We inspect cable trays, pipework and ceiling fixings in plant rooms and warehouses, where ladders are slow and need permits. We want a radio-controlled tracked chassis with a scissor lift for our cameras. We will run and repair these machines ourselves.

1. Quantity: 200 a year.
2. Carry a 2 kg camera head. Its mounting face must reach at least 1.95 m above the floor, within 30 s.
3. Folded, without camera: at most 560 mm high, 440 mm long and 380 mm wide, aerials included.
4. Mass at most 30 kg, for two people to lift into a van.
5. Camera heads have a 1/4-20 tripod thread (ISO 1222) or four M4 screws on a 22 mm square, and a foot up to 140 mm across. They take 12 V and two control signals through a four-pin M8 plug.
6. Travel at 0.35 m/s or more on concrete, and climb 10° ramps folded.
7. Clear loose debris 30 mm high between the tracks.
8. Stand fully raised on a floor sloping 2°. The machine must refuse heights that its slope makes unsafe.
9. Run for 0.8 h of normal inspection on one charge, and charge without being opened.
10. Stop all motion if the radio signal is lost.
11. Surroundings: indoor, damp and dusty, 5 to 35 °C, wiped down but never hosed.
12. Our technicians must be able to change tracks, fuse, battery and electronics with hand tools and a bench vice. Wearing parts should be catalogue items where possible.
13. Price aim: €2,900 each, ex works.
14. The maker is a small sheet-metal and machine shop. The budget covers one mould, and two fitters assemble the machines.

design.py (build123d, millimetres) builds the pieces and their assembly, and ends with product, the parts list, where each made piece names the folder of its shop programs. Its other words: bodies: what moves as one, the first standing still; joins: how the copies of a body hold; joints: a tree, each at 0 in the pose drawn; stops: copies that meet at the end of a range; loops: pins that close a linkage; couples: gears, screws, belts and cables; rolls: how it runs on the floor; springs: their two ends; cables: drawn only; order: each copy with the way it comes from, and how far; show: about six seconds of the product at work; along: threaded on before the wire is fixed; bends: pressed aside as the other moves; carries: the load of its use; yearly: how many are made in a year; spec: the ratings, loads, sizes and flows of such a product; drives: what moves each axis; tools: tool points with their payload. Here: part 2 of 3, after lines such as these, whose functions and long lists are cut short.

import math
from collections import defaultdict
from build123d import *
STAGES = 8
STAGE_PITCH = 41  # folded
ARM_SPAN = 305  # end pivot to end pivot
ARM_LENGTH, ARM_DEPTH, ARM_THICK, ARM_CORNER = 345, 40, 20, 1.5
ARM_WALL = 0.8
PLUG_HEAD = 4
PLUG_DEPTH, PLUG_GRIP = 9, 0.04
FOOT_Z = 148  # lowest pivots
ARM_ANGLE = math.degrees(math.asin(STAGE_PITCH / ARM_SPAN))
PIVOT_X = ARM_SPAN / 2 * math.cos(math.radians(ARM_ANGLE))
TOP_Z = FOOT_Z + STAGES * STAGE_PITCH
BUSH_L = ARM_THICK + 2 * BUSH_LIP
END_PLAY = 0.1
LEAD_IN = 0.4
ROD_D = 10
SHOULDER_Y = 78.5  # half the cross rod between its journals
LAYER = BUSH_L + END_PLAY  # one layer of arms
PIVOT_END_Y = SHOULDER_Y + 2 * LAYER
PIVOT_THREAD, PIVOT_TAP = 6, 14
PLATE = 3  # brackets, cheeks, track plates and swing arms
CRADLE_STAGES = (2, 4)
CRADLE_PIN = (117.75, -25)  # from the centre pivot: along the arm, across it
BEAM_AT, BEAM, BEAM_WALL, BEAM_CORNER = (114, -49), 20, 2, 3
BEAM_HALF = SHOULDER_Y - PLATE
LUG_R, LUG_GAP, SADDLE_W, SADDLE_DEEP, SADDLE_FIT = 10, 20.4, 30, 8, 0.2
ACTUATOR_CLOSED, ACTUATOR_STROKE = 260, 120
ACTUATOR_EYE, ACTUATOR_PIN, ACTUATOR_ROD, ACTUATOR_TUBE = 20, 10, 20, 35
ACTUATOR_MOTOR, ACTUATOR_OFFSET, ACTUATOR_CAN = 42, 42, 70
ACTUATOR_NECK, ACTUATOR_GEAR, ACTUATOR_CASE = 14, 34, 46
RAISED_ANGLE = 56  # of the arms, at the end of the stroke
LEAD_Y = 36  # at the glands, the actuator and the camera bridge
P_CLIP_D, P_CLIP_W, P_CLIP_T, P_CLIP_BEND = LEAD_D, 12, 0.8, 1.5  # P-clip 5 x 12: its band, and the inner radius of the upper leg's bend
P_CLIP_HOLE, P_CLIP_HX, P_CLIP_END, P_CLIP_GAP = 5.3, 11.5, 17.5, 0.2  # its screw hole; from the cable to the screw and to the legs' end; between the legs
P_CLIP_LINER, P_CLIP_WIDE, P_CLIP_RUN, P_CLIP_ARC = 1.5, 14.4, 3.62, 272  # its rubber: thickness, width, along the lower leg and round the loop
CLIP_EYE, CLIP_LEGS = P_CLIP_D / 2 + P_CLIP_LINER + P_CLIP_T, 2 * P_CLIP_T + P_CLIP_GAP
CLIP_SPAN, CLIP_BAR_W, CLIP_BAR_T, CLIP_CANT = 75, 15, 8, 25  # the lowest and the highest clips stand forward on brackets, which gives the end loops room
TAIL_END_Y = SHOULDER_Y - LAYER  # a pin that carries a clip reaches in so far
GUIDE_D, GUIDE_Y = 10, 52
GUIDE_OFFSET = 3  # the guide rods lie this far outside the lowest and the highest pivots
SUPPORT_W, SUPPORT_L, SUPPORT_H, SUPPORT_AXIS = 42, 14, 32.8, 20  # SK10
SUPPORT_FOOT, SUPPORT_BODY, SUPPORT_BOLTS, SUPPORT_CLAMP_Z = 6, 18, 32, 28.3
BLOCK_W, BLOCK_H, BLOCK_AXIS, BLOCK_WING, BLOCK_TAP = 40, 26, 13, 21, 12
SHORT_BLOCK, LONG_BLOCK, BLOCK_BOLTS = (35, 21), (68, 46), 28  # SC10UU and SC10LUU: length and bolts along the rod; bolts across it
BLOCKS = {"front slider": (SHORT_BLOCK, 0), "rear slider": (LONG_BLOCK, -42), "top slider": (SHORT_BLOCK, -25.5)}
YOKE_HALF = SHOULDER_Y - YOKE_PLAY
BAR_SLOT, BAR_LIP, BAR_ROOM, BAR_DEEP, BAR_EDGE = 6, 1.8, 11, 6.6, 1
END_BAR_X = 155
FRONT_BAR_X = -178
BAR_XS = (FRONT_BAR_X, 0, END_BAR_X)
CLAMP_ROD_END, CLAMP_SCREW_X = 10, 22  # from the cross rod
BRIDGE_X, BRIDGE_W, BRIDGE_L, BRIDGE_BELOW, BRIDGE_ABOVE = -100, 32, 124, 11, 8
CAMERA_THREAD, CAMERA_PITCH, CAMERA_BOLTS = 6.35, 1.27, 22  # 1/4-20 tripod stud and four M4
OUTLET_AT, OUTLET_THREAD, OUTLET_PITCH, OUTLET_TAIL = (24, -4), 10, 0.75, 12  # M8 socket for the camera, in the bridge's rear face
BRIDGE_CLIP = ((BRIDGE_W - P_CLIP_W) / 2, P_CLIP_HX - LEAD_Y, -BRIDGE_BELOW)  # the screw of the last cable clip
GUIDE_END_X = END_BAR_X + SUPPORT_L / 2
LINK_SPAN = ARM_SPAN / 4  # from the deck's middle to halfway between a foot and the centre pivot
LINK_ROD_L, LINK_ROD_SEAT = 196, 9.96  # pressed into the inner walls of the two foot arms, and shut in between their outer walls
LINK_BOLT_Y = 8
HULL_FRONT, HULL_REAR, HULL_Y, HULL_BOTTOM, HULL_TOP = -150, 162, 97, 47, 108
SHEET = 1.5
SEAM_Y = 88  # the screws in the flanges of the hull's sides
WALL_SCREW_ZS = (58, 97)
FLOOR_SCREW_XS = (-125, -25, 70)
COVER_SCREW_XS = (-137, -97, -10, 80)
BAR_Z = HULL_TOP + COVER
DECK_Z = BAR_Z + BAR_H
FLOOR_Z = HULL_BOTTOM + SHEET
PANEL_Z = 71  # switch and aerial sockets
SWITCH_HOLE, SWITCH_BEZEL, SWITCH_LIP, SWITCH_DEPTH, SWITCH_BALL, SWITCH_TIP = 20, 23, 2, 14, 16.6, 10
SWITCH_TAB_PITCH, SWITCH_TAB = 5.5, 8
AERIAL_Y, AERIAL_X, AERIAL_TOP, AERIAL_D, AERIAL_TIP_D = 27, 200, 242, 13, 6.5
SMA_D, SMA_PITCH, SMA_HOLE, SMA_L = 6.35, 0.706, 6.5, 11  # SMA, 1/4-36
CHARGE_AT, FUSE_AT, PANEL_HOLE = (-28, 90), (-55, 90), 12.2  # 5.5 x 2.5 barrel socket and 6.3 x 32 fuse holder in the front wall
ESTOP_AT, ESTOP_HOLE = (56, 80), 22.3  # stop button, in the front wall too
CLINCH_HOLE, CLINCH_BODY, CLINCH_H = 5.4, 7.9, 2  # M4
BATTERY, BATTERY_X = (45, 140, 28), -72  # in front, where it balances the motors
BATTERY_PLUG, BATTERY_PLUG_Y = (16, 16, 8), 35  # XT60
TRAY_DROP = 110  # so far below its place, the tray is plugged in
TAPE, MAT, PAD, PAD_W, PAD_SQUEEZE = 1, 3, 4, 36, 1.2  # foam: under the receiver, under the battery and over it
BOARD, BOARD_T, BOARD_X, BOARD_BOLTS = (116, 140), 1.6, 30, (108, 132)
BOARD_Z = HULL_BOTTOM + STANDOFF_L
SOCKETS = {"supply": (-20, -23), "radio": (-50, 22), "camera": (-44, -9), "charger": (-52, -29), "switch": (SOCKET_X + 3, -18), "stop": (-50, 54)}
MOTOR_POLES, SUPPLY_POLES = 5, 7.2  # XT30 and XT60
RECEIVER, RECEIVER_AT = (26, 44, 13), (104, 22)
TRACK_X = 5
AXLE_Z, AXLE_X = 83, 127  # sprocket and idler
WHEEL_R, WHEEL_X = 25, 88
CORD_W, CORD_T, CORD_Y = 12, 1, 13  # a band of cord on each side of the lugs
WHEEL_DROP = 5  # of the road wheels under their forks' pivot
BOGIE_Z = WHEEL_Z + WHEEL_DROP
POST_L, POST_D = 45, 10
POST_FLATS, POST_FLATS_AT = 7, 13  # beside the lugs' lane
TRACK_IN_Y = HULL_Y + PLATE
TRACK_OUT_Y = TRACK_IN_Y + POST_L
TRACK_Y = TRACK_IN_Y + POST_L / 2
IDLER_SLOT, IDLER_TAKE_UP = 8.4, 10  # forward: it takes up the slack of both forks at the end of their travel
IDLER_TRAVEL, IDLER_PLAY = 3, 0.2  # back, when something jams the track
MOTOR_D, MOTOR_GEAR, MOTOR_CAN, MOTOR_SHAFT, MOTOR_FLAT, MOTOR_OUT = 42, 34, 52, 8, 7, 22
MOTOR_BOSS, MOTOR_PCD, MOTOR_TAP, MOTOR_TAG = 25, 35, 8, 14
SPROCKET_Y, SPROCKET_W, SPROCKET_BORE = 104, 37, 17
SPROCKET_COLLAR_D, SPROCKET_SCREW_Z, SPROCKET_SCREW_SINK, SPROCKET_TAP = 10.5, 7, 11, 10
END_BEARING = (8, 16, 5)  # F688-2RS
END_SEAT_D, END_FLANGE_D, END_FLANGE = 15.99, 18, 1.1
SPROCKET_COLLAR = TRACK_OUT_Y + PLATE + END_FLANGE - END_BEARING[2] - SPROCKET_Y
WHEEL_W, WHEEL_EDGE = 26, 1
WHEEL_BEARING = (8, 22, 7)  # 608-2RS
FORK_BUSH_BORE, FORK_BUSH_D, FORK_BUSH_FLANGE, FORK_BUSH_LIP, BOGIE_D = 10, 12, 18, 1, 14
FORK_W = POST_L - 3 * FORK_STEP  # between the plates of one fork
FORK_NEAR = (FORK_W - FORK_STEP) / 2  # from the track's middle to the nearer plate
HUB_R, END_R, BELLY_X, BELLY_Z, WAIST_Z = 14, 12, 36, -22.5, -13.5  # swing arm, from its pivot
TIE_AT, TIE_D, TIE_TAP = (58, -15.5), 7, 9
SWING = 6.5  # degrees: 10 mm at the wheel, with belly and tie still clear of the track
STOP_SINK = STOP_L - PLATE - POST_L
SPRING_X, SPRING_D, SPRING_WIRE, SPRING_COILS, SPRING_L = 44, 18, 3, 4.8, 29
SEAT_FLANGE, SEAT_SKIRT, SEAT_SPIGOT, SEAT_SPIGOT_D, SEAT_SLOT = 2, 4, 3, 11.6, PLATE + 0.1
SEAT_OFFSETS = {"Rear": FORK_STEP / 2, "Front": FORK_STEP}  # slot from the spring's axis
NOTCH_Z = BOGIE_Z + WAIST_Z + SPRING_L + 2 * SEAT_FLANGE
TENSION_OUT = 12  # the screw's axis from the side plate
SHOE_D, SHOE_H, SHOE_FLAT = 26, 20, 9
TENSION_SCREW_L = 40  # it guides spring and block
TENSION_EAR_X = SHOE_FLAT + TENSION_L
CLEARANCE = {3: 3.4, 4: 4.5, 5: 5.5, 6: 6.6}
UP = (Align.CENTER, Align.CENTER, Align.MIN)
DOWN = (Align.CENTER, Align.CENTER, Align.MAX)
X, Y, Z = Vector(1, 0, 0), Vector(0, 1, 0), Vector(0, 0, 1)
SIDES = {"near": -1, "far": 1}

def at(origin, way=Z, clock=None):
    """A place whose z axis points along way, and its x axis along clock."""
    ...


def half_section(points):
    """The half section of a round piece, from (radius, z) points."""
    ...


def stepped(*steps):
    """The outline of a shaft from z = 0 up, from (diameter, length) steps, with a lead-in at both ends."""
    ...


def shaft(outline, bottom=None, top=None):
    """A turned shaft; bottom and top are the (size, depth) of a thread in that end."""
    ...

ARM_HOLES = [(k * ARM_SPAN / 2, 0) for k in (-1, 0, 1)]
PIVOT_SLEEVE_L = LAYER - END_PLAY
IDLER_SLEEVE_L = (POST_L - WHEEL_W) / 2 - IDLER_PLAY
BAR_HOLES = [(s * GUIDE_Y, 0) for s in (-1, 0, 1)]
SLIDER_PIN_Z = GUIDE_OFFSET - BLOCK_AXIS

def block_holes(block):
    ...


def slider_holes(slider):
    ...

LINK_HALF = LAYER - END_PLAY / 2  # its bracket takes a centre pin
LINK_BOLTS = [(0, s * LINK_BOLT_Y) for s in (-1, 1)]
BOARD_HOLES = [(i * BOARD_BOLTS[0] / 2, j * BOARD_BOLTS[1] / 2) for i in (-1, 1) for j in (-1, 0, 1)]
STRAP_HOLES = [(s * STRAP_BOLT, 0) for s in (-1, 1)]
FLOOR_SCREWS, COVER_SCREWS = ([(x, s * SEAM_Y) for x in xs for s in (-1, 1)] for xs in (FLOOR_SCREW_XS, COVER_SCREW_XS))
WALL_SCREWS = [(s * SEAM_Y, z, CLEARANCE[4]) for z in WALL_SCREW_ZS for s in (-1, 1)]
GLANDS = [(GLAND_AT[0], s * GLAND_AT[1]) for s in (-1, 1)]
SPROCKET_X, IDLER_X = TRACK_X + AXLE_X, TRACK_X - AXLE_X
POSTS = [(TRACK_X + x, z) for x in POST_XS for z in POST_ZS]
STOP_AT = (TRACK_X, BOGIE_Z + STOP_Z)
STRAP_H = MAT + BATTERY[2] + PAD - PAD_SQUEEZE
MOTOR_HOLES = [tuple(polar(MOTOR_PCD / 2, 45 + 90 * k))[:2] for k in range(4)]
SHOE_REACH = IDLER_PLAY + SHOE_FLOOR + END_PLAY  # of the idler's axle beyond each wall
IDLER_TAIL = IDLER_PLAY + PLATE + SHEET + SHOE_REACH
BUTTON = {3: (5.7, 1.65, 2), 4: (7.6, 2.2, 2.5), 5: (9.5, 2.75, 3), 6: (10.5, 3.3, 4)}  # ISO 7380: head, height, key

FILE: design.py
CAP = {4: (7, 4, 3), 5: (8.5, 5, 4), 6: (10, 6, 5), CAMERA_THREAD: (9.5, 6.35, 4.76)}  # ISO 4762, and 1/4-20


def socket(key, top, depth):
    with BuildSketch(Plane.XY.offset(top)) as hexagon:
        RegularPolygon(key / 2, 6, major_radius=False)
    extrude(hexagon.sketch, amount=-depth, mode=Mode.SUBTRACT)


def make_button_screw(size, length):
    head, height, key = BUTTON[size]
    with BuildPart() as screw:
        with BuildSketch(Plane.XZ):
            with BuildLine():
                Polyline((0.62 * key, height), (0, height), (0, -length), (size / 2, -length), (size / 2, 0), (head / 2, 0), (head / 2, 0.15 * height))
                RadiusArc((head / 2, 0.15 * height), (0.62 * key, height), -0.6 * head)
            make_face()
        revolve(axis=Axis.Z)
        socket(key, height, 0.6 * height)
    return screw.part


def make_cap_screw(size, length):
    head, height, key = CAP[size]
    with BuildPart() as screw:
        Cylinder(head / 2, height, align=UP)
        chamfer(screw.edges().group_by(Axis.Z)[-1], 0.1 * size)
        Cylinder(size / 2, length, align=DOWN)
        socket(key, height, 0.55 * height)
    return screw.part


def make_set_screw(length):
    with BuildPart() as screw:
        Cylinder(2.5, length, align=DOWN)
        chamfer(screw.edges().group_by(Axis.Z)[0], 0.6)
        socket(2.5, 0, 2.3)
    return screw.part


def make_nut(size, flats, height, collar=0):
    with BuildPart() as nut:
        with BuildSketch():
            RegularPolygon(flats / 2, 6, major_radius=False)
        extrude(amount=height)
        if collar:
            with Locations((0, 0, height)):
                Cone(0.47 * flats, 0.4 * flats, collar, align=UP)
        Hole(size / 2)
    return nut.part


def make_clinch_nut():
    with BuildPart() as nut:
        Cylinder(CLINCH_BODY / 2, CLINCH_H, align=UP)
        Cylinder(CLINCH_HOLE / 2, 0.9, align=DOWN)
        Hole(4 / 2)
    return nut.part


def make_fork_bush():
    with BuildPart() as bush:
        Cylinder(FORK_BUSH_FLANGE / 2, FORK_BUSH_LIP, align=UP)
        Cylinder(FORK_BUSH_D / 2, PLATE, align=DOWN)
        with Locations((0, 0, FORK_BUSH_LIP)):
            CounterSinkHole(FORK_BUSH_BORE / 2, FORK_BUSH_BORE / 2 + LEAD_IN, counter_sink_angle=90)
    return bush.part


def make_tube_plug():
    wall = ARM_WALL - PLUG_GRIP
    wide, high = ARM_DEPTH - 2 * wall, ARM_THICK - 2 * wall
    with BuildPart() as plug:
        with BuildSketch():
            RectangleRounded(ARM_DEPTH, ARM_THICK, ARM_CORNER)
        extrude(amount=PLUG_HEAD)
        chamfer(plug.edges().group_by(Axis.Z)[-1], 0.8)
        with BuildSketch():
            RectangleRounded(wide, high, ARM_CORNER - wall)
            Rectangle(wide - 3, high - 3, mode=Mode.SUBTRACT)
        extrude(amount=-PLUG_DEPTH)
    return plug.part


def make_end_bearing_outer():
    with BuildPart() as outer:
        Cylinder(END_BEARING[1] / 2, END_BEARING[2], align=UP)
        with Locations((0, 0, END_BEARING[2])):
            Cylinder(END_FLANGE_D / 2, END_FLANGE, align=DOWN)
        Hole(10.7 / 2)
    return outer.part


def make_wheel_bearing_outer():
    _, outside, width = WHEEL_BEARING
    with BuildPart() as outer:
        Cylinder(outside / 2, width, align=UP)
        Hole(12.6 / 2)
        with Locations((0, 0, 0), (0, 0, width)):
            Cylinder(9.4, 0.6, mode=Mode.SUBTRACT)  # the seals lie back
    return outer.part


def make_post(length, flats_at):
    with BuildPart() as post:
        add(shaft(stepped((POST_D, length)), (PIVOT_THREAD, PIVOT_TAP), (PIVOT_THREAD, PIVOT_TAP)))
        with Locations(*[(s * POST_D / 2, 0, flats_at) for s in (-1, 1)]):
            Box(2, POST_D, POST_FLATS, mode=Mode.SUBTRACT)  # spanner flats
    return post.part


def make_shaft_support():
    """SK10: its foot lies on z = 0, the rod runs along x, and the clamp screw enters from -y."""
    with BuildPart() as support:
        Box(SUPPORT_L, SUPPORT_W, SUPPORT_FOOT, align=UP)
        Box(SUPPORT_L, SUPPORT_BODY, SUPPORT_H, align=UP)
        with Locations(at((0, 0, SUPPORT_AXIS), X)):
            Hole(GUIDE_D / 2)
        with Locations((0, 0, SUPPORT_AXIS)):
            Box(SUPPORT_L, 1.2, SUPPORT_H, align=UP, mode=Mode.SUBTRACT)
        with Locations(*[(0, s * SUPPORT_BOLTS / 2) for s in (-1, 1)]):
            Hole(CLEARANCE[5] / 2)
        with Locations(at((0, -SUPPORT_BODY / 2, SUPPORT_CLAMP_Z), -Y)):
            CounterBoreHole(CLEARANCE[4] / 2, 3.7, 4, SUPPORT_BODY / 2)
            Hole(2)
    return support.part


def make_linear_block(size):
    """Its seat lies on z = 0, and the rod runs along x."""
    half = [(BLOCK_W / 2, 0), (BLOCK_W / 2, 7.5), (BLOCK_W / 2 - 0.6, 8), (BLOCK_W / 2, 8.5), (BLOCK_W / 2, BLOCK_WING), (8.5, BLOCK_WING), (6.5, BLOCK_H)]
    with BuildPart() as block:
        with BuildSketch(Plane.YZ):
            Polygon(*half, *[(-y, z) for y, z in reversed(half)], align=None)
        extrude(amount=size[0] / 2, both=True)
        with Locations(*[at((s * size[0] / 2, 0, BLOCK_AXIS), X * s) for s in (-1, 1)]):
            CounterBoreHole(GUIDE_D / 2 + 0.02, 9.5, 3)
        with Locations(*block_holes(size)):
            Hole(4.3 / 2)
            Hole(5 / 2, BLOCK_TAP)
    return block.part


SLOT_NUT = 3.6


def make_slot_nut():
    with BuildPart() as nut:
        Box(BAR_ROOM - 0.6, 10, SLOT_NUT, align=DOWN)
        Box(BAR_SLOT - 0.2, 10, 1, align=UP)
        Hole(5 / 2)
    return nut.part


def make_gearhead():
    with BuildPart() as box:
        Cylinder(MOTOR_D / 2, MOTOR_GEAR, align=DOWN)
        chamfer(box.edges().filter_by(GeomType.CIRCLE), 0.4)
        Cylinder(MOTOR_BOSS / 2, 2.5, align=UP)
        with Locations(*MOTOR_HOLES):
            Hole(4 / 2, MOTOR_TAP)
        Hole(MOTOR_SHAFT / 2 + 0.05, MOTOR_TAP)
    return box.part


def make_motor_can():
    end = -MOTOR_GEAR - MOTOR_CAN
    with BuildPart() as can:
        with Locations((0, 0, end)):
            Cylinder(MOTOR_D / 2 - 0.1, MOTOR_CAN, align=UP)
            fillet(can.edges().group_by(Axis.Z)[0], 1.2)
            Cylinder(6, 2, align=DOWN)  # rear bearing
            with Locations(*[(s * MOTOR_TAG, 0) for s in (-1, 1)]):
                Box(0.5, 4, 5, align=DOWN)  # terminals
    return can.part


def make_motor_shaft():
    with BuildPart() as spindle:
        with Locations((0, 0, -MOTOR_TAP)):
            Cylinder(MOTOR_SHAFT / 2, MOTOR_OUT + MOTOR_TAP, align=UP)
        chamfer(spindle.edges().group_by(Axis.Z)[-1], 0.4)
        with Locations((MOTOR_FLAT, 0, MOTOR_OUT)):
            Box(MOTOR_SHAFT, MOTOR_SHAFT, 16, align=DOWN, mode=Mode.SUBTRACT)
    return spindle.part


ACTUATOR_GLAND = Vector(-ACTUATOR_OFFSET, LEAD_Y, ACTUATOR_NECK + ACTUATOR_GEAR / 2)
ELBOW_D, ELBOW_MOUTH_D, ELBOW_MOUTH = 12, 10, 12


def make_actuator_housing():
    """The rear pin is the origin, with its axis along y; the rod points to +z, and the motor lies at -x."""
    deck, top = ACTUATOR_NECK + ACTUATOR_GEAR, ACTUATOR_CLOSED - 50
    with BuildPart() as housing:
        with BuildSketch(Plane.XY.offset(ACTUATOR_NECK)):
            SlotCenterPoint((-ACTUATOR_OFFSET / 2, 0), (0, 0), ACTUATOR_CASE)
        extrude(amount=ACTUATOR_GEAR)
        fillet(housing.edges().group_by(Axis.Z)[0] + housing.edges().group_by(Axis.Z)[-1], 2.5)
        Box(ACTUATOR_EYE, ACTUATOR_EYE, ACTUATOR_NECK, align=UP)
        with Locations(at((0, 0, 0), Y)):
            Cylinder(ACTUATOR_EYE / 2, ACTUATOR_EYE)
            Hole(ACTUATOR_PIN / 2)
        with Locations(at(ACTUATOR_GLAND + Y * ELBOW_D / 2, Y)):
            Cylinder(ELBOW_D / 2, LEAD_Y, align=DOWN)  # elbow gland
        with Locations(at(ACTUATOR_GLAND, X)):
            Cylinder(ELBOW_MOUTH_D / 2, ELBOW_MOUTH, align=UP)
        with Locations((0, 0, deck)):
            Cylinder(ACTUATOR_TUBE / 2, top - deck, align=UP)
        with Locations((0, 0, top)):
            Cylinder(ACTUATOR_TUBE / 2 + 1.5, 14, align=DOWN)  # end cap with the wiper
        with Locations((0, 0, deck)):
            Cylinder(ACTUATOR_ROD / 2 + 0.05, ACTUATOR_CLOSED, align=UP, mode=Mode.SUBTRACT)
    return housing.part


def make_actuator_motor():
    with BuildPart() as motor:
        with Locations((-ACTUATOR_OFFSET, 0, ACTUATOR_NECK + ACTUATOR_GEAR)):
            Cylinder(ACTUATOR_MOTOR / 2 - 1, ACTUATOR_CAN, align=UP)
        fillet(motor.edges().group_by(Axis.Z)[-1], 3)
    return motor.part


def make_actuator_rod():
    """The front pin is the origin."""
    with BuildPart() as rod:
        with Locations((0, 0, ACTUATOR_ROD / 2)):
            Cylinder(ACTUATOR_ROD / 2, ACTUATOR_CLOSED + ACTUATOR_ROD / 2 - ACTUATOR_NECK - ACTUATOR_GEAR, align=DOWN)
        chamfer(rod.edges().group_by(Axis.Z)[-1], 2)
        with Locations(at((0, 0, 0), Y)):
            Hole(ACTUATOR_PIN / 2)
    return rod.part


def make_switch_body():
    r = SWITCH_HOLE / 2 - 0.15
    with BuildPart() as body:
        Cylinder(SWITCH_BEZEL / 2, SWITCH_LIP, align=UP)
        fillet(body.edges().group_by(Axis.Z)[-1], SWITCH_LIP / 2)
        Cylinder(r, SWITCH_DEPTH, align=DOWN)
        with BuildSketch(Plane.YZ):
            Polygon((r - 1, -SHEET), (r - 1, 1 - SWITCH_DEPTH), (r - 0.2, 1 - SWITCH_DEPTH), (r + 0.7, -SHEET - 0.5), (r + 0.7, -SHEET), align=None)
            mirror(about=Plane.YZ)
        extrude(amount=2.5, both=True)  # the sprung wings
        Sphere(SWITCH_BALL / 2 + 0.2, mode=Mode.SUBTRACT)
        with Locations(*[(0, k * SWITCH_TAB_PITCH, -SWITCH_DEPTH) for k in (0, 1)]):
            Box(4.8, 0.8, SWITCH_TAB, align=DOWN)
    return body.part


def make_switch_rocker():
    r = SWITCH_BALL / 2
    with BuildPart() as rocker:
        with BuildSketch(Plane.YZ):
            Polygon((-r, -r / 2), (r, -r / 2), (r, r / 2 + 1), (0, SWITCH_LIP), (-r, SWITCH_LIP), align=None)
        extrude(amount=r, both=True)
        Sphere(r, mode=Mode.INTERSECT)
    return rocker.part


def make_switch_boot():
    r = SWITCH_BEZEL / 2
    with BuildPart() as boot:
        Cylinder(r + 1.5, 9, align=UP)
        fillet(boot.edges().group_by(Axis.Z)[-1], 6)
        with BuildPart(mode=Mode.SUBTRACT) as room:
            Cylinder(r, 8, align=UP)
            fillet(room.edges().group_by(Axis.Z)[-1], 5)
    return boot.part


def make_aerial_socket():
    """An SMA bulkhead socket with a right-angle lead; z = 0 is the inside of the wall."""
    with BuildPart() as jack:
        with BuildSketch():
            RegularPolygon(4, 6, major_radius=False)
        extrude(amount=-2)
        Cylinder(SMA_D / 2, SMA_L, align=UP)
        Box(5, 5, 7, align=DOWN)
    return jack.part


AERIAL_START = SMA_L - 4.5 - SHEET  # its coupling nut, from the outside of the wall


def make_aerial():
    """The knuckle's middle is the origin; the socket lies toward -x."""
    r, tip, top, start = AERIAL_D / 2, AERIAL_TIP_D / 2, AERIAL_TOP - PANEL_Z, HULL_REAR + AERIAL_START - AERIAL_X
    with BuildPart() as aerial:
        revolve(half_section([(0, -9), (r - 2, -9), (r - 0.5, -5), (r, 8), (r, 0.45 * top), (tip + 0.3, 0.78 * top), (tip, top - 1.5), (tip - 1.5, top), (0, top)]), Axis.Z)
        with Locations(at((start, 0, 0), X)):
            Cylinder(5, -start, align=UP)
            Cylinder(6, 12, align=UP)  # coupling nut
            Cylinder(SMA_D / 2, 4.5, align=UP, mode=Mode.SUBTRACT)
    return aerial.part


CHARGE_L = 14


def make_charge_socket():
    with BuildPart() as body:
        Cylinder(6, CHARGE_L, align=DOWN)
        Cylinder(6.9, 2, align=UP)
        with Locations((0, 0, 2)):
            Cylinder(3.15, 10, align=DOWN, mode=Mode.SUBTRACT)
        with Locations((0, 0, -8)):
            Cylinder(2.45 / 2, 9, align=UP)
        with Locations(*[(s * 3, 0, -CHARGE_L) for s in (-1, 1)]):
            Box(0.4, 2.2, 4.5, align=DOWN)
    return body.part


FUSE_L, FUSE_NECK, FUSE_TAG, FUSE_SIDE_TAG = 36, 12, 8, 22


def make_fuse_holder():
    """The cap, which takes the fuse out with it, stands on z = 0."""
    with BuildPart() as holder:
        Cylinder(8, 3, align=UP)
        Cylinder(7, 13, align=UP)
        chamfer(holder.edges().group_by(Axis.Z)[-1], 1)
        Cylinder(6, FUSE_NECK, align=DOWN)
        Cylinder(5, FUSE_L, align=DOWN)
        with Locations((0, 0, -FUSE_L)):
            Box(0.8, 6.3, FUSE_TAG, align=DOWN)
        with Locations((5, 0, -FUSE_SIDE_TAG)):
            Box(0.8, 4.8, FUSE_TAG)
    return holder.part


ESTOP_NECK, ESTOP_TAB, ESTOP_TAB_Y = 22, 6, 4


def make_stop_button():
    """It latches when pushed; its collar stands on z = 0."""
    with BuildPart() as button:
        Cylinder(15, 4, align=UP)
        Cylinder(10, 14, align=UP)
        with Locations((0, 0, 12)):
            Cylinder(16, 10, align=UP)
        chamfer(button.edges().group_by(Axis.Z)[-1], 2)
        Cylinder(11, ESTOP_NECK, align=DOWN)
        with Locations(*[(s * ESTOP_TAB_Y, 0, -ESTOP_NECK) for s in (-1, 1)]):
            Box(0.5, 2.8, ESTOP_TAB, align=DOWN)
    return button.part


OUTLET_CUP = 3


def make_camera_socket():
    """An M8 socket with four contacts; its flange stands on z = 0."""
    with BuildPart() as outlet:
        Cylinder(6.5, 3, align=UP)
        Cylinder(OUTLET_THREAD / 2, OUTLET_TAIL, align=DOWN)
        with BuildSketch(Plane.XY.offset(3)):
            Circle(4)
            Circle(2.7, mode=Mode.SUBTRACT)
            with PolarLocations(1.75, 4, 45):
                Circle(0.5)
        extrude(amount=-7, mode=Mode.SUBTRACT)
        with Locations((0, 0, -OUTLET_TAIL)):
            with PolarLocations(1.75, 4, 45):
                Cylinder(0.7, OUTLET_CUP, align=DOWN)  # solder cups
    return outlet.part


GLAND_H, GLAND_THREAD = 22, 8


def make_cable_gland():
    with BuildPart() as gland:
        with BuildSketch():
            RegularPolygon(7.5, 6, major_radius=False)
        extrude(amount=3.5)
        revolve(half_section([(0, -GLAND_THREAD), (6, -GLAND_THREAD), (6, 5.5), (8.35, 5.5), (8.35, 16), (6, GLAND_H), (0, GLAND_H)]), Axis.Z)
        Hole(3)
    return gland.part


def make_cable_clip():
    r, b = P_CLIP_D / 2 + P_CLIP_LINER + P_CLIP_T / 2, P_CLIP_BEND + P_CLIP_T / 2  # to the middle of the band: the loop, the upper leg's bend
    zl, zu = r + P_CLIP_T / 2, 1.5 * P_CLIP_T + P_CLIP_GAP
    fall = math.asin((zl - zu - b) / (r + b))
    xb = (r + b) * math.cos(fall)
    deg = math.degrees(fall)
    with BuildPart() as band:
        with BuildLine(Plane.XZ) as path:
            Line((P_CLIP_END, P_CLIP_T / 2), (0, P_CLIP_T / 2))
            CenterArc((0, zl), r, -90, -270 - deg)
            CenterArc((xb, zu + b), b, 180 - deg, 90 + deg)
            Line((xb, zu), (P_CLIP_END, zu))
        with BuildSketch(Plane(origin=(P_CLIP_END, 0, P_CLIP_T / 2), x_dir=(0, 1, 0), z_dir=(-1, 0, 0))):
            Rectangle(P_CLIP_W, P_CLIP_T)
        sweep(path=path.line)
        with Locations((P_CLIP_HX, 0)):
            Cylinder(P_CLIP_HOLE / 2, 10, mode=Mode.SUBTRACT)
        fillet(band.edges().filter_by(Axis.Z).group_by(Axis.X)[-1], 0.4 * P_CLIP_W)  # the legs' rounded ends
    return band.part


def make_cable_clip_liner():
    r = P_CLIP_D / 2 + P_CLIP_LINER  # the band's inside
    zl = r + P_CLIP_T
    with BuildPart() as liner:
        with BuildSketch(Plane.YZ) as channel:  # a channel that grips the band's edges
            with Locations((0, (P_CLIP_T + P_CLIP_LINER - 0.8) / 2)):
                Rectangle(P_CLIP_WIDE, P_CLIP_T + P_CLIP_LINER + 0.8)
            with Locations((0, P_CLIP_T / 2)):
                Rectangle(P_CLIP_W + 0.1, P_CLIP_T + 0.1, mode=Mode.SUBTRACT)
            with Locations((0, -0.5)):
                Rectangle(P_CLIP_W - 4, 1.2, mode=Mode.SUBTRACT)
        extrude(amount=P_CLIP_RUN)
        revolve(channel.sketch, axis=Axis((0, 0, zl), (0, 1, 0)), revolution_arc=P_CLIP_ARC)
        split(bisect_by=Plane.XY)  # the screw presses the lips flat on the face below
    return liner.part


def make_case(size, corner):
    with BuildPart() as case:
        Box(*size, align=UP)
        if corner:
            fillet(case.edges().filter_by(Axis.Y), corner)
    return case.part


def make_battery():
    with BuildPart() as battery:
        add(make_case(BATTERY, 3))
        with Locations((-BATTERY[0] / 2, BATTERY_PLUG_Y, BATTERY[2] / 2)):
            Box(*BATTERY_PLUG, align=(Align.MAX, Align.CENTER, Align.CENTER))  # its socket, with the plug in it
    return battery.part


# ---------------------------------------------------------------- where each copy goes, and in which order

places, bodies, joins, order = defaultdict(list), defaultdict(list, hull=[]), [], []
joints, loops, couples, springs, stops, bends, drives = [], [], [], [], [], [], []
benches = [order]


def new(piece, place, body="hull"):
    places[piece].append(place)
    bodies[body].append(f"{piece}-{len(places[piece])}")
    return bodies[body][-1]


def fit(copies, *moves, **more):
    """A step of the order: the moves lead from the place outward."""
    step = {"put": copies if isinstance(copies, list) else [copies], **more}
    if len(moves) == 1:
        step.update({"from": list(moves[0].normalized()), "travel": moves[0].length})
    elif moves:
        step["path"] = [list(move) for move in moves]
    benches[-1].append(step)
    return copies


def begin(name):
    benches[-1].append({"group": name, "steps": []})
    benches.append(benches[-1][-1]["steps"])


def finish(*moves, **more):
    benches.pop()
    fit("@" + benches[-1][-1]["group"], *moves, **more)


def fasten(piece, points, way, body="hull", travel=25, before=()):
    """Screws, nuts or washers that come along way onto these points."""
    return fit([new(piece, at(p, way), body) for p in points], way * travel, *before)


def press(piece, points, way, into, *moves, body="hull"):
    copies = fit([new(piece, at(p, way), body) for p in points], *(moves or [way * 25]))
    joins.extend([copy, into, "press"] for copy in copies)
    return copies


def hinge(name, on, moves, point, axis=Y, **more):
    joints.append({"name": name, "type": "hinge", "on": on, "moves": moves, "at": list(point), "axis": list(axis), **more})


def slide(name, on, moves, point, axis, travel, start=0, **more):
    joints.append({"name": name, "type": "slide", "on": on, "moves": moves, "at": list(point), "axis": list(axis), "range": [start, travel], **more})


def upright(x, y0, y1, z, clock=X):
    """The place of a flat piece that stands in the side view between y0 and y1."""
    return at((x, max(y0, y1), z), -Y, clock) if clock.X > 0 else at((x, min(y0, y1), z), Y, clock)


def lay_hull_sides():
    for side, s in SIDES.items():
        begin(f"{side} hull side")
        pan, seam = fit(new(f"{side.title()} hull side", at((0, s * HULL_Y, 0)))), s * SEAM_Y
        for way, points in ((Z, [(x, seam, FLOOR_Z + SHEET) for x in FLOOR_SCREW_XS]), (-Z, [(x, seam, HULL_TOP - SHEET) for x in COVER_SCREW_XS]),
                            (X, [(HULL_FRONT + 2 * SHEET, seam, z) for z in WALL_SCREW_ZS]), (-X, [(HULL_REAR - 2 * SHEET, seam, z) for z in WALL_SCREW_ZS])):
            press("Clinch nut M4", points, way, pan, way * 3, -Y * s * 25)
        finish(Y * s * 30)
    fasten("Hull screw, thread lock", [(x, y, BAR_Z) for x, y in COVER_SCREWS], Z)


def lay_tray():
    """It goes on last, wired. Four plugs join it to the rest, on leads that reach it while it is down."""
    begin("tray")
    tray = fit(new("Hull tray", Location()))
    press("Board standoff", [(BOARD_X + x, y, HULL_BOTTOM) for x, y in BOARD_HOLES], Z, tray, -Z * 15)
    panel = at((HULL_REAR, 0, PANEL_Z), X)
    body, rocker, _ = fit([new("Main switch body", panel), new("Main switch rocker", panel, "rocker"), new("Main switch boot", panel)], X * 30)
    joins.append([body, tray, "snap"])
    hinge("main switch", "hull", "rocker", panel.position, Y, range=[0, 2 * SWITCH_TIP], holds_by=[rocker, body])
    sockets = [(HULL_REAR - SHEET, s * AERIAL_Y, PANEL_Z) for s in (-1, 1)]
    fit([new("Aerial socket", at(p, X)) for p in sockets], -X * 15, Z * 60)
    fasten("Aerial socket nut", [Vector(p) + X * SHEET for p in sockets], X)
    for piece, (y, z) in (("Charging socket", CHARGE_AT), ("Fuse holder", FUSE_AT), ("Stop button", ESTOP_AT)):
        fasten(piece, [(HULL_FRONT, y, z)], -X, travel=50)
        fit(new(f"{piece} nut", at((HULL_FRONT + SHEET, y, z), X)), X * 46, Z * 50)
    tape, mat = fit([new("Receiver tape", at((*RECEIVER_AT, FLOOR_Z))), new("Battery mat", at((BATTERY_X, 0, FLOOR_Z)))], Z * 70)
    receiver, _ = fit([new("Receiver", at((*RECEIVER_AT, FLOOR_Z + TAPE))), new("Battery", at((BATTERY_X, 0, FLOOR_Z + MAT)))], Z * 70)
    begin("battery strap")
    strap = fit(new("Battery strap", at((BATTERY_X, 0, FLOOR_Z))))
    press("Clinch nut M4", [(BATTERY_X + x, y, FLOOR_Z + SHEET) for x, y in STRAP_HOLES], Z, strap, Z * 40)
    pad = fit(new("Battery pad", at((BATTERY_X, 0, FLOOR_Z + STRAP_H - PAD))), -Z * 40)
    finish(Z * 70)
    joins.extend([a, b, "glue"] for a, b in ((tape, tray), (receiver, tape), (mat, tray), (pad, strap)))
    fasten("Hull screw, thread lock", [(BATTERY_X + x, y, HULL_BOTTOM) for x, y in STRAP_HOLES], -Z)
    fit(new("Controller board", at((BOARD_X, 0, BOARD_Z))), Z * 70)
    fasten("Board screw, thread lock", [(BOARD_X + x, y, BOARD_Z + BOARD_T) for x, y in BOARD_HOLES], Z, travel=60)
    finish(-Z * TRAY_DROP)
    fasten("Hull screw, thread lock", [(x, y, HULL_BOTTOM) for x, y in FLOOR_SCREWS], -Z)
    for x, way in ((HULL_REAR, X), (HULL_FRONT, -X)):
        fasten("Hull screw, thread lock", [(x, y, z) for y, z, _ in WALL_SCREWS], way)


def lay_wheel(centre, way, turning, still):
    """A wheel on its two bearings, pushed onto its axle from way."""
    begin(turning)
    wheel = fit(new("Wheel", at(centre, way), turning))
    for out in (way, -way):
        seat = at(centre + out * (WHEEL_W / 2 - WHEEL_BEARING[2]), out)
        outer, _ = fit([new("Wheel bearing outer ring", seat, turning), new("Wheel bearing inner ring", seat, still)], out * 15)
        joins.append([outer, wheel, "press"])
        if out == way:
            fit(new("Bearing spacer", at(seat.position, -way), still), -way * 25)
    finish(way * 50)
    hinge(turning, still, turning, centre)
    return wheel


def from_below(y, way):
    """The first moves of what is fitted to a side wall from inside the hull."""
    return [way * 30, -Z * 70] if abs(y) < HULL_Y else []


def bolt(points, way):
    """The M6 screws of the posts, each on a washer."""
    for piece, lift in (("Washer M6", 0), ("Plate screw, thread lock", WASHER)):
        fasten(piece, [p + way * lift for p in points], way, before=from_below(points[0].Y, way))


def lay_bracket(face, way):
    """A tension bracket on a wall that faces this way, and the screws of the four posts."""
    fit(new("Near tension bracket" if way.Y < 0 else "Far tension bracket", at((IDLER_X, face, AXLE_Z), way)), way * 20)
    bolt([Vector(x, face, z) + way * PLATE * (x < TRACK_X) for x, z in POSTS], way)


def lay_tensioner(side, face, way):
    """Block, spring and guide screw on one end of the idler's axle."""
    body, foot = f"{side} idler axle", Vector(IDLER_X, face, AXLE_Z)
    fit(new("Tension block", at(foot + way * IDLER_PLAY, way), body), way * 20)
    fasten("Axle screw, thread lock", [foot + way * SHOE_REACH], way, body, 30)
    seat, ear = (foot + way * TENSION_OUT + X * x for x in (SHOE_FLAT, TENSION_EAR_X))
    springs.append({"copy": fit(new("Tension spring", at(seat, X)), way * 25), "from": [body, list(seat)], "to": ["hull", list(ear)]})
    fasten("Tension screw", [ear + X * PLATE], X, travel=TENSION_SCREW_L + 5, before=from_below(face, way))


def spring_axes(s):
    return {end: Vector(TRACK_X + e * SPRING_X, s * (TRACK_OUT_Y + PLATE / 2 - SEAT_OFFSETS[end]), 0) for end, e in (("Rear", 1), ("Front", -1))}

def lay_side_plate(side, s):
    out, face = Y * s, s * (TRACK_OUT_Y + PLATE)
    plate = fit(new("Side plate" if s < 0 else "Far side plate", upright(0, s * TRACK_OUT_Y, face, 0)))
    seat = at((SPROCKET_X, s * (SPROCKET_Y + SPROCKET_COLLAR), AXLE_Z), out)
    outer, _ = fit([new("Sprocket bearing outer ring", seat), new("Sprocket bearing inner ring", seat, f"{side} sprocket")], out * 15)
    joins.append([outer, plate, "press"])
    fasten("Plate post", [(x, s * TRACK_OUT_Y, z) for x, z in POSTS], -out)
    lay_bracket(face, out)
    fit([new(f"{end} spring seat", at(foot + Z * (NOTCH_Z + SEAT_SKIRT), -Z, -X * s)) for end, foot in spring_axes(s).items()], -Z * 40)
    return plate


def lay_bogie(side, s):
    """Two forks on one post; the rear fork is the front one turned half round."""
    out, pivot, plates, wheels = Y * s, Vector(TRACK_X, s * TRACK_Y, BOGIE_Z), {}, []
    begin(f"{side} bogie")
    fit(new("Bogie post", at(pivot - out * POST_L / 2, out)))
    for first in (True, False):
        for end, e in (("rear", 1), ("front", -1)):
            fork, way = f"{side} {end} fork", out * e
            hub, tie = pivot + Vector(e * WHEEL_X, 0, -WHEEL_DROP), pivot + Vector(e * TIE_AT[0], 0, TIE_AT[1])
            facing, inside = (-way, -way * FORK_NEAR) if first else (way, way * (FORK_W - FORK_NEAR))
            begin(f"{fork} plate {2 - first}")
            y = pivot.Y + inside.Y
            plates[end, facing.Y * s > 0] = plate = fit(new("Swing arm", upright(TRACK_X, y, y + facing.Y * PLATE, BOGIE_Z, X * e), fork))
            press("Swing arm bush", [pivot + inside + facing * PLATE], facing, plate, body=fork)
            finish(facing * 30)
            if first:
                fit([new("Wheel axle", at(hub + inside, way), fork), new("Fork tie", at(tie + inside, way), fork)], way * 30)
            fasten("Axle screw, thread lock", [hub + inside + facing * PLATE], facing, fork)
            fasten("Tie screw, thread lock", [tie + inside + facing * PLATE], facing, fork)
            if first:
                hinge(fork, "hull", fork, pivot, -Y * e, range=[0, SWING])
                wheels.append(lay_wheel(hub, way, f"{side} {end} wheel", fork))
                fasten("Wheel sleeve", [hub + way * WHEEL_W / 2], way, fork)
    finish(-out * 60)
    bolt([pivot + out * (POST_L / 2 + PLATE)], out)
    return wheels, plates


def lay_springs(side, s, plates):
    """Without their stop post the forks swing wide open, and the springs drop in at their free length.
    A vice then closes both forks, and the post goes through their four slots into its seat, and holds the preload from there on."""
    out, low = Y * s, BOGIE_Z + WAIST_Z
    for end, foot in spring_axes(s).items():
        fork, seat = f"{side} {end.lower()} fork", foot + Z * (low + SEAT_FLANGE)
        fit(new(f"{end} spring seat", at(foot + Z * (low - SEAT_SKIRT), Z, -X * s), fork), Z * 10, out * 30)
        springs.append({"copy": fit(new("Suspension spring", at(seat)), out * 30), "from": [fork, list(seat)], "to": ["hull", list(seat + Z * SPRING_L)]})
    stop = fasten("Stop post", [(STOP_AT[0], s * (TRACK_OUT_Y + STOP_SINK), STOP_AT[1])], -out, travel=50)[0]
    stops.extend({"joint": f"{side} {end} fork", "at": angle, "between": [plates[end, False], stop]} for end in ("rear", "front") for angle in (0, SWING))


def lay_idler(side, s, plate):
    out, centre, body = Y * s, Vector(IDLER_X, s * TRACK_Y, AXLE_Z), f"{side} idler axle"
    begin(body)
    axle = fit(new("Idler axle", at(centre - out * (WHEEL_W / 2 + IDLER_SLEEVE_L + IDLER_TAIL), out), body))
    wheel = lay_wheel(centre, out, f"{side} idler", body)
    fasten("Idler sleeve", [centre + out * WHEEL_W / 2], out, body)
    finish(-out * 60)
    slide(f"{side} tensioner", "hull", body, centre, X, IDLER_TRAVEL, -IDLER_TAKE_UP, after={f"{side} {end} fork": SWING for end in ("rear", "front")})
    stops.extend({"joint": f"{side} tensioner", "at": end, "between": [axle, plate]} for end in (-IDLER_TAKE_UP, IDLER_TRAVEL))
    lay_tensioner(side, s * (TRACK_OUT_Y + PLATE), out)
    return wheel


def lay_track(side, s):
    """An endless band, laid over the wheels while the idler is pushed back."""
    place = at((TRACK_X, s * TRACK_Y, 0), -Y)
    begin(f"{side} track")
    cords = fit([new("Track cord", place * Pos(0, 0, k * CORD_Y)) for k in (-1, 1)])
    track = fit(new("Track", place), in_place="poured")
    joins.extend([track, cord, "overmould"] for cord in cords)
    finish(in_place="wound")
    return track, cords


def lay_drive(side, s):
    out, name = Y * s, f"{side} sprocket"
    face, end = Vector(SPROCKET_X, s * HULL_Y, AXLE_Z), Vector(SPROCKET_X, s * (TRACK_OUT_Y + PLATE + END_FLANGE), AXLE_Z)
    begin(f"{side} drive")
    fit(new("Inner plate", upright(0, s * HULL_Y, s * TRACK_IN_Y, 0)))
    motor = at(face, out, Z)
    gearhead, _, spindle = fit([new("Track motor gearhead", motor), new("Track motor can", motor), new("Track motor shaft", motor, name)], -out * 30)
    fasten("Motor screw, thread lock", [face + Vector(x, s * PLATE, z) for x, z in MOTOR_HOLES], out)
    sprocket = fit(new("Sprocket", at((SPROCKET_X, s * SPROCKET_Y, AXLE_Z), out, Z), name), out * 25)
    fasten("Sprocket set screw, thread lock", [(SPROCKET_X, s * (SPROCKET_Y + SPROCKET_SCREW_Z), AXLE_Z + MOTOR_FLAT - MOTOR_SHAFT / 2 + 10)], Z, name, 35)
    finish(-out * 60)
    bolt([Vector(TRACK_X, s * HULL_Y, BOGIE_Z)], -out)
    fasten("Washer M4", [end], out, name)
    fasten("Sprocket screw, thread lock", [end + out * SMALL_WASHER], out, name)
    hinge(name, "hull", name, (SPROCKET_X, s * TRACK_Y, AXLE_Z))
    drives.append({"joint": name, "by": [gearhead, spindle], "rated": 2, "peak": 5, "speed": 900, "brake": False})
    return sprocket


def lay_track_unit(side, s):
    """It is built on its side plate, and screwed on from inside the hull. The track is changed from the motor's side, with the springs left in."""
    out, wall = Y * s, s * (HULL_Y - SHEET)
    begin(f"{side} track unit")
    plate = lay_side_plate(side, s)
    wheels, arms = lay_bogie(side, s)
    lay_springs(side, s, arms)
    wheels.append(lay_idler(side, s, plate))
    track, cords = lay_track(side, s)
    sprocket = lay_drive(side, s)
    finish(out * 100)
    lay_bracket(wall, -out)
    bolt([Vector(STOP_AT[0], wall, STOP_AT[1])], -out)
    lay_tensioner(side, wall, -out)
    bends.extend([band, wheels[-1]] for band in (track, *cords))
    for name, wheel in zip(("rear wheel", "front wheel", "idler"), wheels):
        couples.append({"follows": f"{side} {name}", "drive": f"{side} sprocket", "between": [wheel, sprocket], "belt": track})


def clamp_support(x, s, axis_z, up, rod, body):
    """A shaft support, slid onto its rod from the nearer end; its clamp screw enters from the robot's middle."""
    foot = Vector(x, s * GUIDE_Y, axis_z) - up * SUPPORT_AXIS
    support = fit(new("Shaft support", at(foot, up, X * up.Z * s), body), X * math.copysign(25 if x else GUIDE_END_X + 18, x))
    fasten("Support clamp screw, thread lock", [foot + up * SUPPORT_CLAMP_Z - Y * s * (SUPPORT_BODY / 2 - 4)], -Y * s, body)
    joins.append([support, rod, "clamp"])
    return [foot + Y * k * SUPPORT_BOLTS / 2 for k in (-1, 1)]


def slider_frame(end, pivot_z, up):
    """The place of a yoke at the rear (1) or the front (-1); up is the way that its blocks' seats face."""
    return at(Vector(end * PIVOT_X, 0, pivot_z) - up * SLIDER_PIN_Z, up, X * end)


SLIDERS = {"front slider": slider_frame(-1, FOOT_Z, Z), "rear slider": slider_frame(1, FOOT_Z, Z), "top slider": slider_frame(1, TOP_Z, -Z)}


def lay_block(s, body):
    block, middle = BLOCKS[body]
    seat = on(SLIDERS[body], middle, 0, 0)
    piece = "Long linear block" if block == LONG_BLOCK else "Linear block"
    fit(new(piece, at(seat + Y * s * GUIDE_Y, seat - on(SLIDERS[body], middle, 0, 1)), body), X * math.copysign(block[0] + 25, seat.X))


def lay_yoke(body, piece, stud):
    frame = SLIDERS[body]
    up = on(frame, 0, 0, 1) - frame.position
    begin(body)
    yoke = fit(new(piece, frame, body))
    for s in SIDES.values():
        press(stud, [on(frame, 0, 0, SLIDER_PIN_Z) + Y * s * (YOKE_HALF - PLATE)], Y * s, yoke, -Y * s * 70, body=body)
    finish(up * 40)
    fasten("Slider screw, thread lock", [on(frame, x, y, PLATE) for x, y in slider_holes(body)], up, body)


def lay_link():
    bracket = fit(new("Link bracket", at((0, 0, DECK_Z))), Z * 20)
    fasten("Link screw, thread lock", [(x, y, DECK_Z + PLATE) for x, y in LINK_BOLTS], Z, travel=40)
    fit(new("Centring link", at(LINK_FOOT, Y, (LINK_END - LINK_FOOT).normalized()), "centring link"), Z * 30)
    press("Centre pin", [LINK_FOOT + Y * LINK_HALF], -Y, bracket, Y * 48)
    end = LINK_FOOT - Y * (LINK_HALF + END_PLAY)
    fasten("Pivot washer", [end], -Y)
    fasten("Pivot screw, thread lock", [end - Y * WASHER], -Y)


def lay_lift_base():
    fit(new("Hull cover", at((0, 0, HULL_TOP))))
    fasten("Cable gland", [(x, y, BAR_Z) for x, y in GLANDS], Z)
    fasten("Gland nut", [(x, y, HULL_TOP) for x, y in GLANDS], -Z)
    fit([new("Base bar", at((x, 0, BAR_Z), Z, Y)) for x in BAR_XS], Z * 20)
    fasten("Slider screw, thread lock", [(x, y, HULL_TOP) for x in BAR_XS for y, _ in BAR_HOLES], -Z)
    for s in SIDES.values():
        for xs, y in (([0], LINK_BOLT_Y), (BAR_XS, GUIDE_Y - SUPPORT_BOLTS / 2), (BAR_XS, GUIDE_Y + SUPPORT_BOLTS / 2)):
            fit([new("Slot nut", at((x, s * y, DECK_Z - BAR_LIP))) for x in xs], Y * s * 80)
    lay_link()
    for side, s in SIDES.items():
        begin(f"{side} base guide")
        z = FOOT_Z - GUIDE_OFFSET
        rod = fit(new("Base guide rod", at((GUIDE_END_X, s * GUIDE_Y, z), -X)))
        bolts = clamp_support(0, s, z, Z, rod, "hull")
        for body, x in (("front slider", FRONT_BAR_X), ("rear slider", END_BAR_X)):
            lay_block(s, body)
            bolts += clamp_support(x, s, z, Z, rod, "hull")
        finish(Z * 40)
        fasten("Support screw, thread lock", [p + Z * SUPPORT_FOOT for p in bolts], Z)
    lay_yoke("front slider", "Front yoke", "Short stud")
    lay_yoke("rear slider", "Rear yoke", "Long stud")


def level(k):
    return FOOT_Z + k * STAGE_PITCH


def arm_frame(stage, rising, y=0):
    """The middle of an arm, with x along it toward the rear and y upward. Inner arms rise toward the rear, outer ones fall."""
    angle = math.radians(ARM_ANGLE if rising else -ARM_ANGLE)
    return at((0, y, level(stage - 0.5)), -Y, (math.cos(angle), 0, math.sin(angle)))


def on(frame, *point):
    return (frame * Location(point)).position


def arm_body(stage, s, inner):
    return f"inner {stage}" if inner else f"{'near' if s < 0 else 'far'} outer {stage}"


CLIPPED = {-1: range(1, STAGES + 1), 1: range(1, CRADLE_STAGES[1])}  # the stages whose centre pins carry the camera's and the actuator's cable
clipped = defaultdict(list)  # each side's cable in its clips, upward


def pin_body(stage, s):
    """The arm that a centre pin is fast in. The clips go with outer and inner arms by turns, so that each loop opens as one knee does."""
    return arm_body(stage, s, stage % 2 == 0 or stage not in CLIPPED[s])


def lay_pin(stage, end, s):
    """A headed pin through the middle or the front of an inner arm."""
    cradle = stage in CRADLE_STAGES
    piece = ("Tailed " * (end == 0 and stage in CLIPPED[s]) + ("cradle pin" if cradle else "centre pin")).capitalize()
    place = at(pivot_at(stage, end) + Y * s * (SHOULDER_Y - PLATE * cradle), Y * s)
    return fit(new(piece, place, f"inner {stage}"), -Y * s * 48)


def pivot_at(stage, end):
    return Vector(end * PIVOT_X, 0, level(stage + (end - 1) / 2))


def lay_arm(stage, s, inner, come_from):
    y, body = s * (SHOULDER_Y + BUSH_L / 2 + LAYER * (not inner)), arm_body(stage, s, inner)
    frame, facing = arm_frame(stage, inner, y), Y * (s if inner else -s)
    along = on(frame, 1, 0, 0) - frame.position
    begin(f"{'near' if s < 0 else 'far'} {'inner' if inner else 'outer'} arm {stage}")
    arm = fit(new("Foot arm" if body == "inner 1" else "Scissor arm", at(frame.position, facing, along), body))
    bushes = press("Pivot bush", [on(frame, *hole) + facing * BUSH_L / 2 for hole in ARM_HOLES], -facing, arm, facing * 25, body=body)
    for way in (along, -along):
        plug = fit(new("Tube plug", at(frame.position + way * ARM_LENGTH / 2, way, way.cross(Y)), body), way * 15)
        joins.append([plug, arm, "press"])
    if body == pin_body(stage, s) and not inner:
        press("Outer centre pin", [pivot_at(stage, 0) + Y * s * PIVOT_END_Y], -Y * s, bushes[1], Y * s * 70, body=body)
    elif body == pin_body(stage, s) and stage not in CRADLE_STAGES:
        joins.append([lay_pin(stage, 0, s), bushes[1], "press"])
    finish(come_from * 70)


def cradle_frame(stage):
    """The upper cradle is the lower one turned half round about the centre pivot."""
    return arm_frame(stage, True) * Rot(0, 0, 180 * CRADLE_STAGES.index(stage))


ROD_EYE, CASE_EYE = (on(cradle_frame(stage), *CRADLE_PIN) for stage in CRADLE_STAGES)
PUSH = (ROD_EYE - CASE_EYE).normalized()
ACTUATOR_FRAME = at(CASE_EYE, PUSH, Y.cross(PUSH))
OUTLET = Vector(BRIDGE_X + BRIDGE_W / 2, OUTLET_AT[0], TOP_Z + GUIDE_OFFSET + OUTLET_AT[1])
LINK_FOOT, LINK_END = Vector(0, 0, FOOT_Z), on(arm_frame(1, True), -LINK_SPAN, 0, 0)
OPENING = RAISED_ANGLE - ARM_ANGLE
SLIDER_TRAVEL = 2 * PIVOT_X - ARM_SPAN * math.cos(math.radians(RAISED_ANGLE))


def lay_clip(s, body, seat, way, eye, heading, before=()):
    """A clip on a face that looks along way. From its screw, eye points to the cable, which runs along heading."""
    foot = seat + eye * P_CLIP_HX
    fit([new(piece, at(foot, way, -eye), body) for piece in ("Cable clip", "Cable clip liner")], way * 15, *before)
    fasten("Clip screw, thread lock", [seat + way * CLIP_LEGS], way, body, 20, before)
    clipped[s].append([(body, foot + way * CLIP_EYE + heading * k * P_CLIP_WIDE / 2, heading) for k in (-1, 1)])


def lay_stage_clip(stage, s):
    """The cable runs forward along an outer arm, and back along an inner one. On an outer centre pin, a sleeve stands for the head."""
    body, seat, way = pin_body(stage, s), pivot_at(stage, 0) + Y * s * TAIL_END_Y, -Y * s
    hand = -1 if stage % 2 else 1
    along, from_above = X.rotate(Axis.Y, -hand * ARM_ANGLE), (X * 50, Z * (TOP_Z + 50 - seat.Z))
    if stage % 2:
        fasten("Pivot sleeve", [seat - way * PIVOT_SLEEVE_L], way, body, 33, from_above)
    if stage in (1, STAGES):
        fit(new("Clip bracket", at(seat, way, -along), body), way * 20, *from_above)
        fasten("Clip bracket screw, thread lock", [seat + way * CLIP_BAR_T], way, body, 20, from_above)
        seat, along = seat + way * CLIP_BAR_T - along * CLIP_SPAN, along.rotate(Axis.Y, hand * CLIP_CANT)
    lay_clip(s, body, seat, way, along.cross(Y), along * hand, from_above)


def lay_cradle(stage):
    """It is welded, takes its centre pins and its far arm, and is lowered into the stack with them."""
    frame, body = cradle_frame(stage), f"inner {stage}"
    begin(f"cradle {stage}")
    beam = fit(new("Cradle beam", frame * Pos(*BEAM_AT), body))
    for z in (LUG_GAP / 2, -LUG_GAP / 2 - PLATE):
        joins.append([fit(new("Cradle lug", frame * Pos(*CRADLE_PIN, z), body), (on(frame, 0, 20, 0) - frame.position)), beam, "weld"])  # TIG fillets
    cheeks = {s: fit(new("Cradle cheek", frame * Pos(0, 0, z), body), Y * s * 20) for s, z in zip(SIDES.values(), (BEAM_HALF, -SHOULDER_Y))}
    for s, cheek in cheeks.items():
        joins.extend([[cheek, beam, "weld"], [lay_pin(stage, 0, s), cheek, "press"]])
    lay_arm(stage, 1, True, Y)
    finish(Z * 120)


def pin_actuator(eye, body):
    fit(new("Actuator pin", at(eye + Y * (LUG_GAP / 2 + PLATE), -Y), body), Y * 32, -X * 40)
    end = eye - Y * (LUG_GAP / 2 + PLATE + END_PLAY)
    fasten("Pivot washer", [end], -Y, body, 15)
    fasten("Pivot screw, thread lock", [end - Y * WASHER], -Y, body, 15)


def lay_cross_rod(stage, end, body):
    fit(new("Cross rod", at(pivot_at(stage, end) - Y * PIVOT_END_Y, Y), body), -Y * 220)


def lay_top_frame():
    z = TOP_Z + GUIDE_OFFSET
    begin("top frame")
    lay_cross_rod(STAGES + 1, -1, "top")
    rods = {}
    for s in SIDES.values():
        fit(new("Rod clamp", at((-PIVOT_X, s * GUIDE_Y, TOP_Z)), "top"), Y * s * 90)
        rods[s] = fit(new("Top guide rod", at((GUIDE_END_X, s * GUIDE_Y, z), -X), "top"), X * 30)
        fasten("Clamp set screw, thread lock", [(-PIVOT_X, s * GUIDE_Y, TOP_Z - ROD_D / 2 - 6), (CLAMP_SCREW_X - PIVOT_X, s * GUIDE_Y, z - GUIDE_D / 2 - 6)], -Z, "top")
        fasten("Pivot sleeve", [(-PIVOT_X, s * SHOULDER_Y, TOP_Z)], Y * s, "top", 50)
    begin("camera bridge")
    fit(new("Camera bridge", at((BRIDGE_X, 0, z)), "top"))
    fasten("Washer M6", [(BRIDGE_X, 0, z - BRIDGE_BELOW)], -Z, "top")
    fasten("Camera screw, thread lock", [(BRIDGE_X, 0, z - BRIDGE_BELOW - WASHER)], -Z, "top", 35)
    fasten("Camera socket", [OUTLET], X, "top")
    finish(X * 290)
    fasten("Clamp set screw, thread lock", [(BRIDGE_X, s * GUIDE_Y, z - GUIDE_D / 2 - 6) for s in rods], -Z, "top")
    for s in rods:
        lay_block(s, "top slider")
        bolts = clamp_support(END_BAR_X, s, z, -Z, rods[s], "top")
        fasten("Deck screw, thread lock", bolts, Z, "top")
        fasten("Deck nut", [p - Z * SUPPORT_FOOT for p in bolts], -Z, "top")
    lay_yoke("top slider", "Slider yoke", "Short stud")
    finish(-Y * 70)


def close_pivots(s):
    out, end = Y * s, s * PIVOT_END_Y
    for stage in range(1, STAGES + 1):
        ends = [Vector(x, end, level(k)) for x, k in ((-PIVOT_X, stage - 1), (PIVOT_X, stage)) if 0 < k < STAGES]
        fasten("Pivot washer", ends, out, f"inner {stage}")
        fasten("Pivot screw, thread lock", [(0, end, level(stage - 0.5))], out, pin_body(stage, s))
        fasten("Pivot screw, thread lock", [p + out * WASHER for p in ends], out, f"inner {stage}")
    fasten("Pivot washer", [(-PIVOT_X, end, TOP_Z)], out, "top")
    fasten("Pivot screw, thread lock", [(-PIVOT_X, end + s * WASHER, TOP_Z)], out, "top")
    short = end - s * LAYER
    for washer, point, body in (("Washer M6", (-PIVOT_X, short, FOOT_Z), "front slider"), ("Washer M6", (PIVOT_X, end, FOOT_Z), "rear slider"), ("Pivot washer", (PIVOT_X, short, TOP_Z), "top slider")):
        fasten(washer, [point], out, body)
        fasten("Lock nut M6", [Vector(point) + out * WASHER], out, body)


def lay_scissors():
    """The far side is stacked first, with everything that lies between the sides; the near arms then slide on."""
    link_rod = fit(new("Link rod", at(LINK_END - Y * LINK_ROD_L / 2, Y), "inner 1"), Y * 200)
    for s in SIDES.values():
        fasten("Pivot sleeve", [(PIVOT_X, s * SHOULDER_Y, FOOT_Z)], Y * s, "rear slider", 60)
    for stage in range(1, STAGES + 1):
        if stage == CRADLE_STAGES[1]:
            unit = fit([new("Lift actuator housing", ACTUATOR_FRAME, "actuator"), new("Lift actuator motor", ACTUATOR_FRAME, "actuator"),
                        new("Lift actuator rod", at(ROD_EYE, PUSH, Y.cross(PUSH)), "actuator rod")], Z * 160)
            drives.append({"joint": "lift", "by": unit[::2], "rated": 3000, "peak": 3600, "speed": 5, "brake": True})
            pin_actuator(ROD_EYE, f"inner {CRADLE_STAGES[0]}")
        if stage in CRADLE_STAGES:
            lay_cradle(stage)
        else:
            lay_arm(stage, 1, True, Y if stage == 1 else Z)
        if stage == CRADLE_STAGES[1]:
            pin_actuator(CASE_EYE, f"inner {stage}")
            lay_pin(stage, -1, 1)  # beside the actuator's gearbox, two pins stand for the cross rod
        elif stage > 1:
            lay_cross_rod(stage, -1, f"inner {stage}")
        if stage < STAGES:
            lay_cross_rod(stage, 1, f"inner {stage}")
        lay_arm(stage, 1, False, Y)
    lay_top_frame()
    close_pivots(1)
    for stage in range(1, STAGES + 1):
        lay_arm(stage, -1, True, -Y)
    lay_pin(CRADLE_STAGES[1], -1, -1)
    for stage in range(1, STAGES + 1):
        lay_arm(stage, -1, False, -Y)
    close_pivots(-1)
    joins.extend([link_rod, f"Foot arm-{k}", "press"] for k in (1, 2))
    for s in SIDES.values():
        for stage in CLIPPED[s]:
            lay_stage_clip(stage, s)
    lay_clip(-1, "top", on(places["Camera bridge"][0], *BRIDGE_CLIP), -Z, -Y, -X)


def link_scissors():
    def pin(a, b, x, k, y):
        loops.append({"between": [a, b], "at": [x, y, level(k)], "axis": [0, 1, 0]})

    for body, end in (("front slider", -1), ("rear slider", 1)):
        slide(body, "hull", body, (end * PIVOT_X, GUIDE_Y, FOOT_Z - GUIDE_OFFSET), -X * end, SLIDER_TRAVEL / 2)
    hinge("foot", "front slider", "inner 1", (-PIVOT_X, 0, FOOT_Z), -Y, range=[0, OPENING])
    hinge("centring link", "hull", "centring link", LINK_FOOT, Y, range=[0, OPENING])
    loops.append({"between": ["centring link", "inner 1"], "at": list(LINK_END), "axis": [0, 1, 0]})
    for stage in range(1, STAGES + 1):
        inner, above = f"inner {stage}", f"inner {stage + 1}" if stage < STAGES else "top"
        for side, s in SIDES.items():
            outer, y = arm_body(stage, s, False), s * (SHOULDER_Y + LAYER)
            hinge(f"{side} cross {stage}", inner, outer, (0, y, level(stage - 0.5)), Y, range=[0, 2 * OPENING])
            pin(outer, f"inner {stage - 1}" if stage > 1 else "rear slider", PIVOT_X, stage - 1, y)
            if s < 0:
                hinge(f"knee {stage}", outer, above, (-PIVOT_X, y, level(stage)), -Y, range=[0, OPENING * (1 + (stage < STAGES))])
            else:
                pin(outer, above, -PIVOT_X, stage, y)
    slide("top slider", "top", "top slider", (PIVOT_X, GUIDE_Y, TOP_Z + GUIDE_OFFSET), -X, SLIDER_TRAVEL)
    pin(f"inner {STAGES}", "top slider", PIVOT_X, STAGES, SHOULDER_Y)
    hinge("actuator eye", f"inner {CRADLE_STAGES[1]}", "actuator", CASE_EYE, Y, range=[0, 90])
    slide("lift", "actuator", "actuator rod", CASE_EYE, PUSH, ACTUATOR_STROKE)
    loops.append({"between": ["actuator rod", f"inner {CRADLE_STAGES[0]}"], "at": list(ROD_EYE), "axis": [0, 1, 0]})


WASHER, SMALL_WASHER = 1.6, 0.8
lay_lift_base()
lay_hull_sides()
for side_name, side_sign in SIDES.items():
    lay_track_unit(side_name, side_sign)
lay_scissors()
link_scissors()
lay_tray()
fit([new("Aerial", at((AERIAL_X, s * AERIAL_Y, PANEL_Z))) for s in SIDES.values()], X * 20)


# ---------------------------------------------------------------- wiring


def cable(d, colour, way):
    """Through (body, point, direction) triples."""
    return {"d": d, "finish": f"{colour} rubber", "through": [[body, list(Vector(p)), list(Vector(v).normalized())] for body, p, v in way]}


def wire(d, colour, *way):
    """A lead inside the hull, through (point, direction) pairs."""
    return cable(d, colour, [("hull", p, v) for p, v in way])


def plugged(x, y, top, bend, heading):
    """The end of a lead that comes along heading and turns down into a socket at x, y of the board."""
    end = Vector(BOARD_X + x, y, BOARD_Z + BOARD_T + top)
    return [(end + (Z - heading) * bend, heading), (end, -Z)]


def supply_leads():
    """Plus goes from the battery's plug straight to the fuse."""
    d, bend, (x, y), (fuse_y, high) = 4.5, 14, SOCKETS["supply"], FUSE_AT
    plug = Vector(BATTERY_X - BATTERY[0] / 2 - BATTERY_PLUG[0], BATTERY_PLUG_Y, FLOOR_Z + MAT + BATTERY[2] / 2)
    plus, minus, lane = plug - Y * SUPPLY_POLES / 2, plug + Y * SUPPLY_POLES / 2, plug.X - bend
    return [
        wire(d, "red", (plus, -X), (plus - (X + Y) * bend, -Y), ((lane, fuse_y + bend, plug.Z), -Y), ((lane, fuse_y, plug.Z + bend), Z), ((lane, fuse_y, high - 7), Z)),
        wire(d, "red", ((HULL_FRONT + FUSE_L + FUSE_TAG, fuse_y, high), X), ((BATTERY_X, fuse_y + 8, high + 2), (3, 1, 0)), *plugged(x, y - SUPPLY_POLES / 2, 16, 20, X)),
        wire(d, "black", (minus, -X), (minus + (Z - X) * bend, Z), (minus + Z * 2 * bend, X), ((BATTERY_X + 15, 10, plug.Z + 2 * bend), (1, -1, 0)), *plugged(x, y + SUPPLY_POLES / 2, 16, 20, X)),
    ]
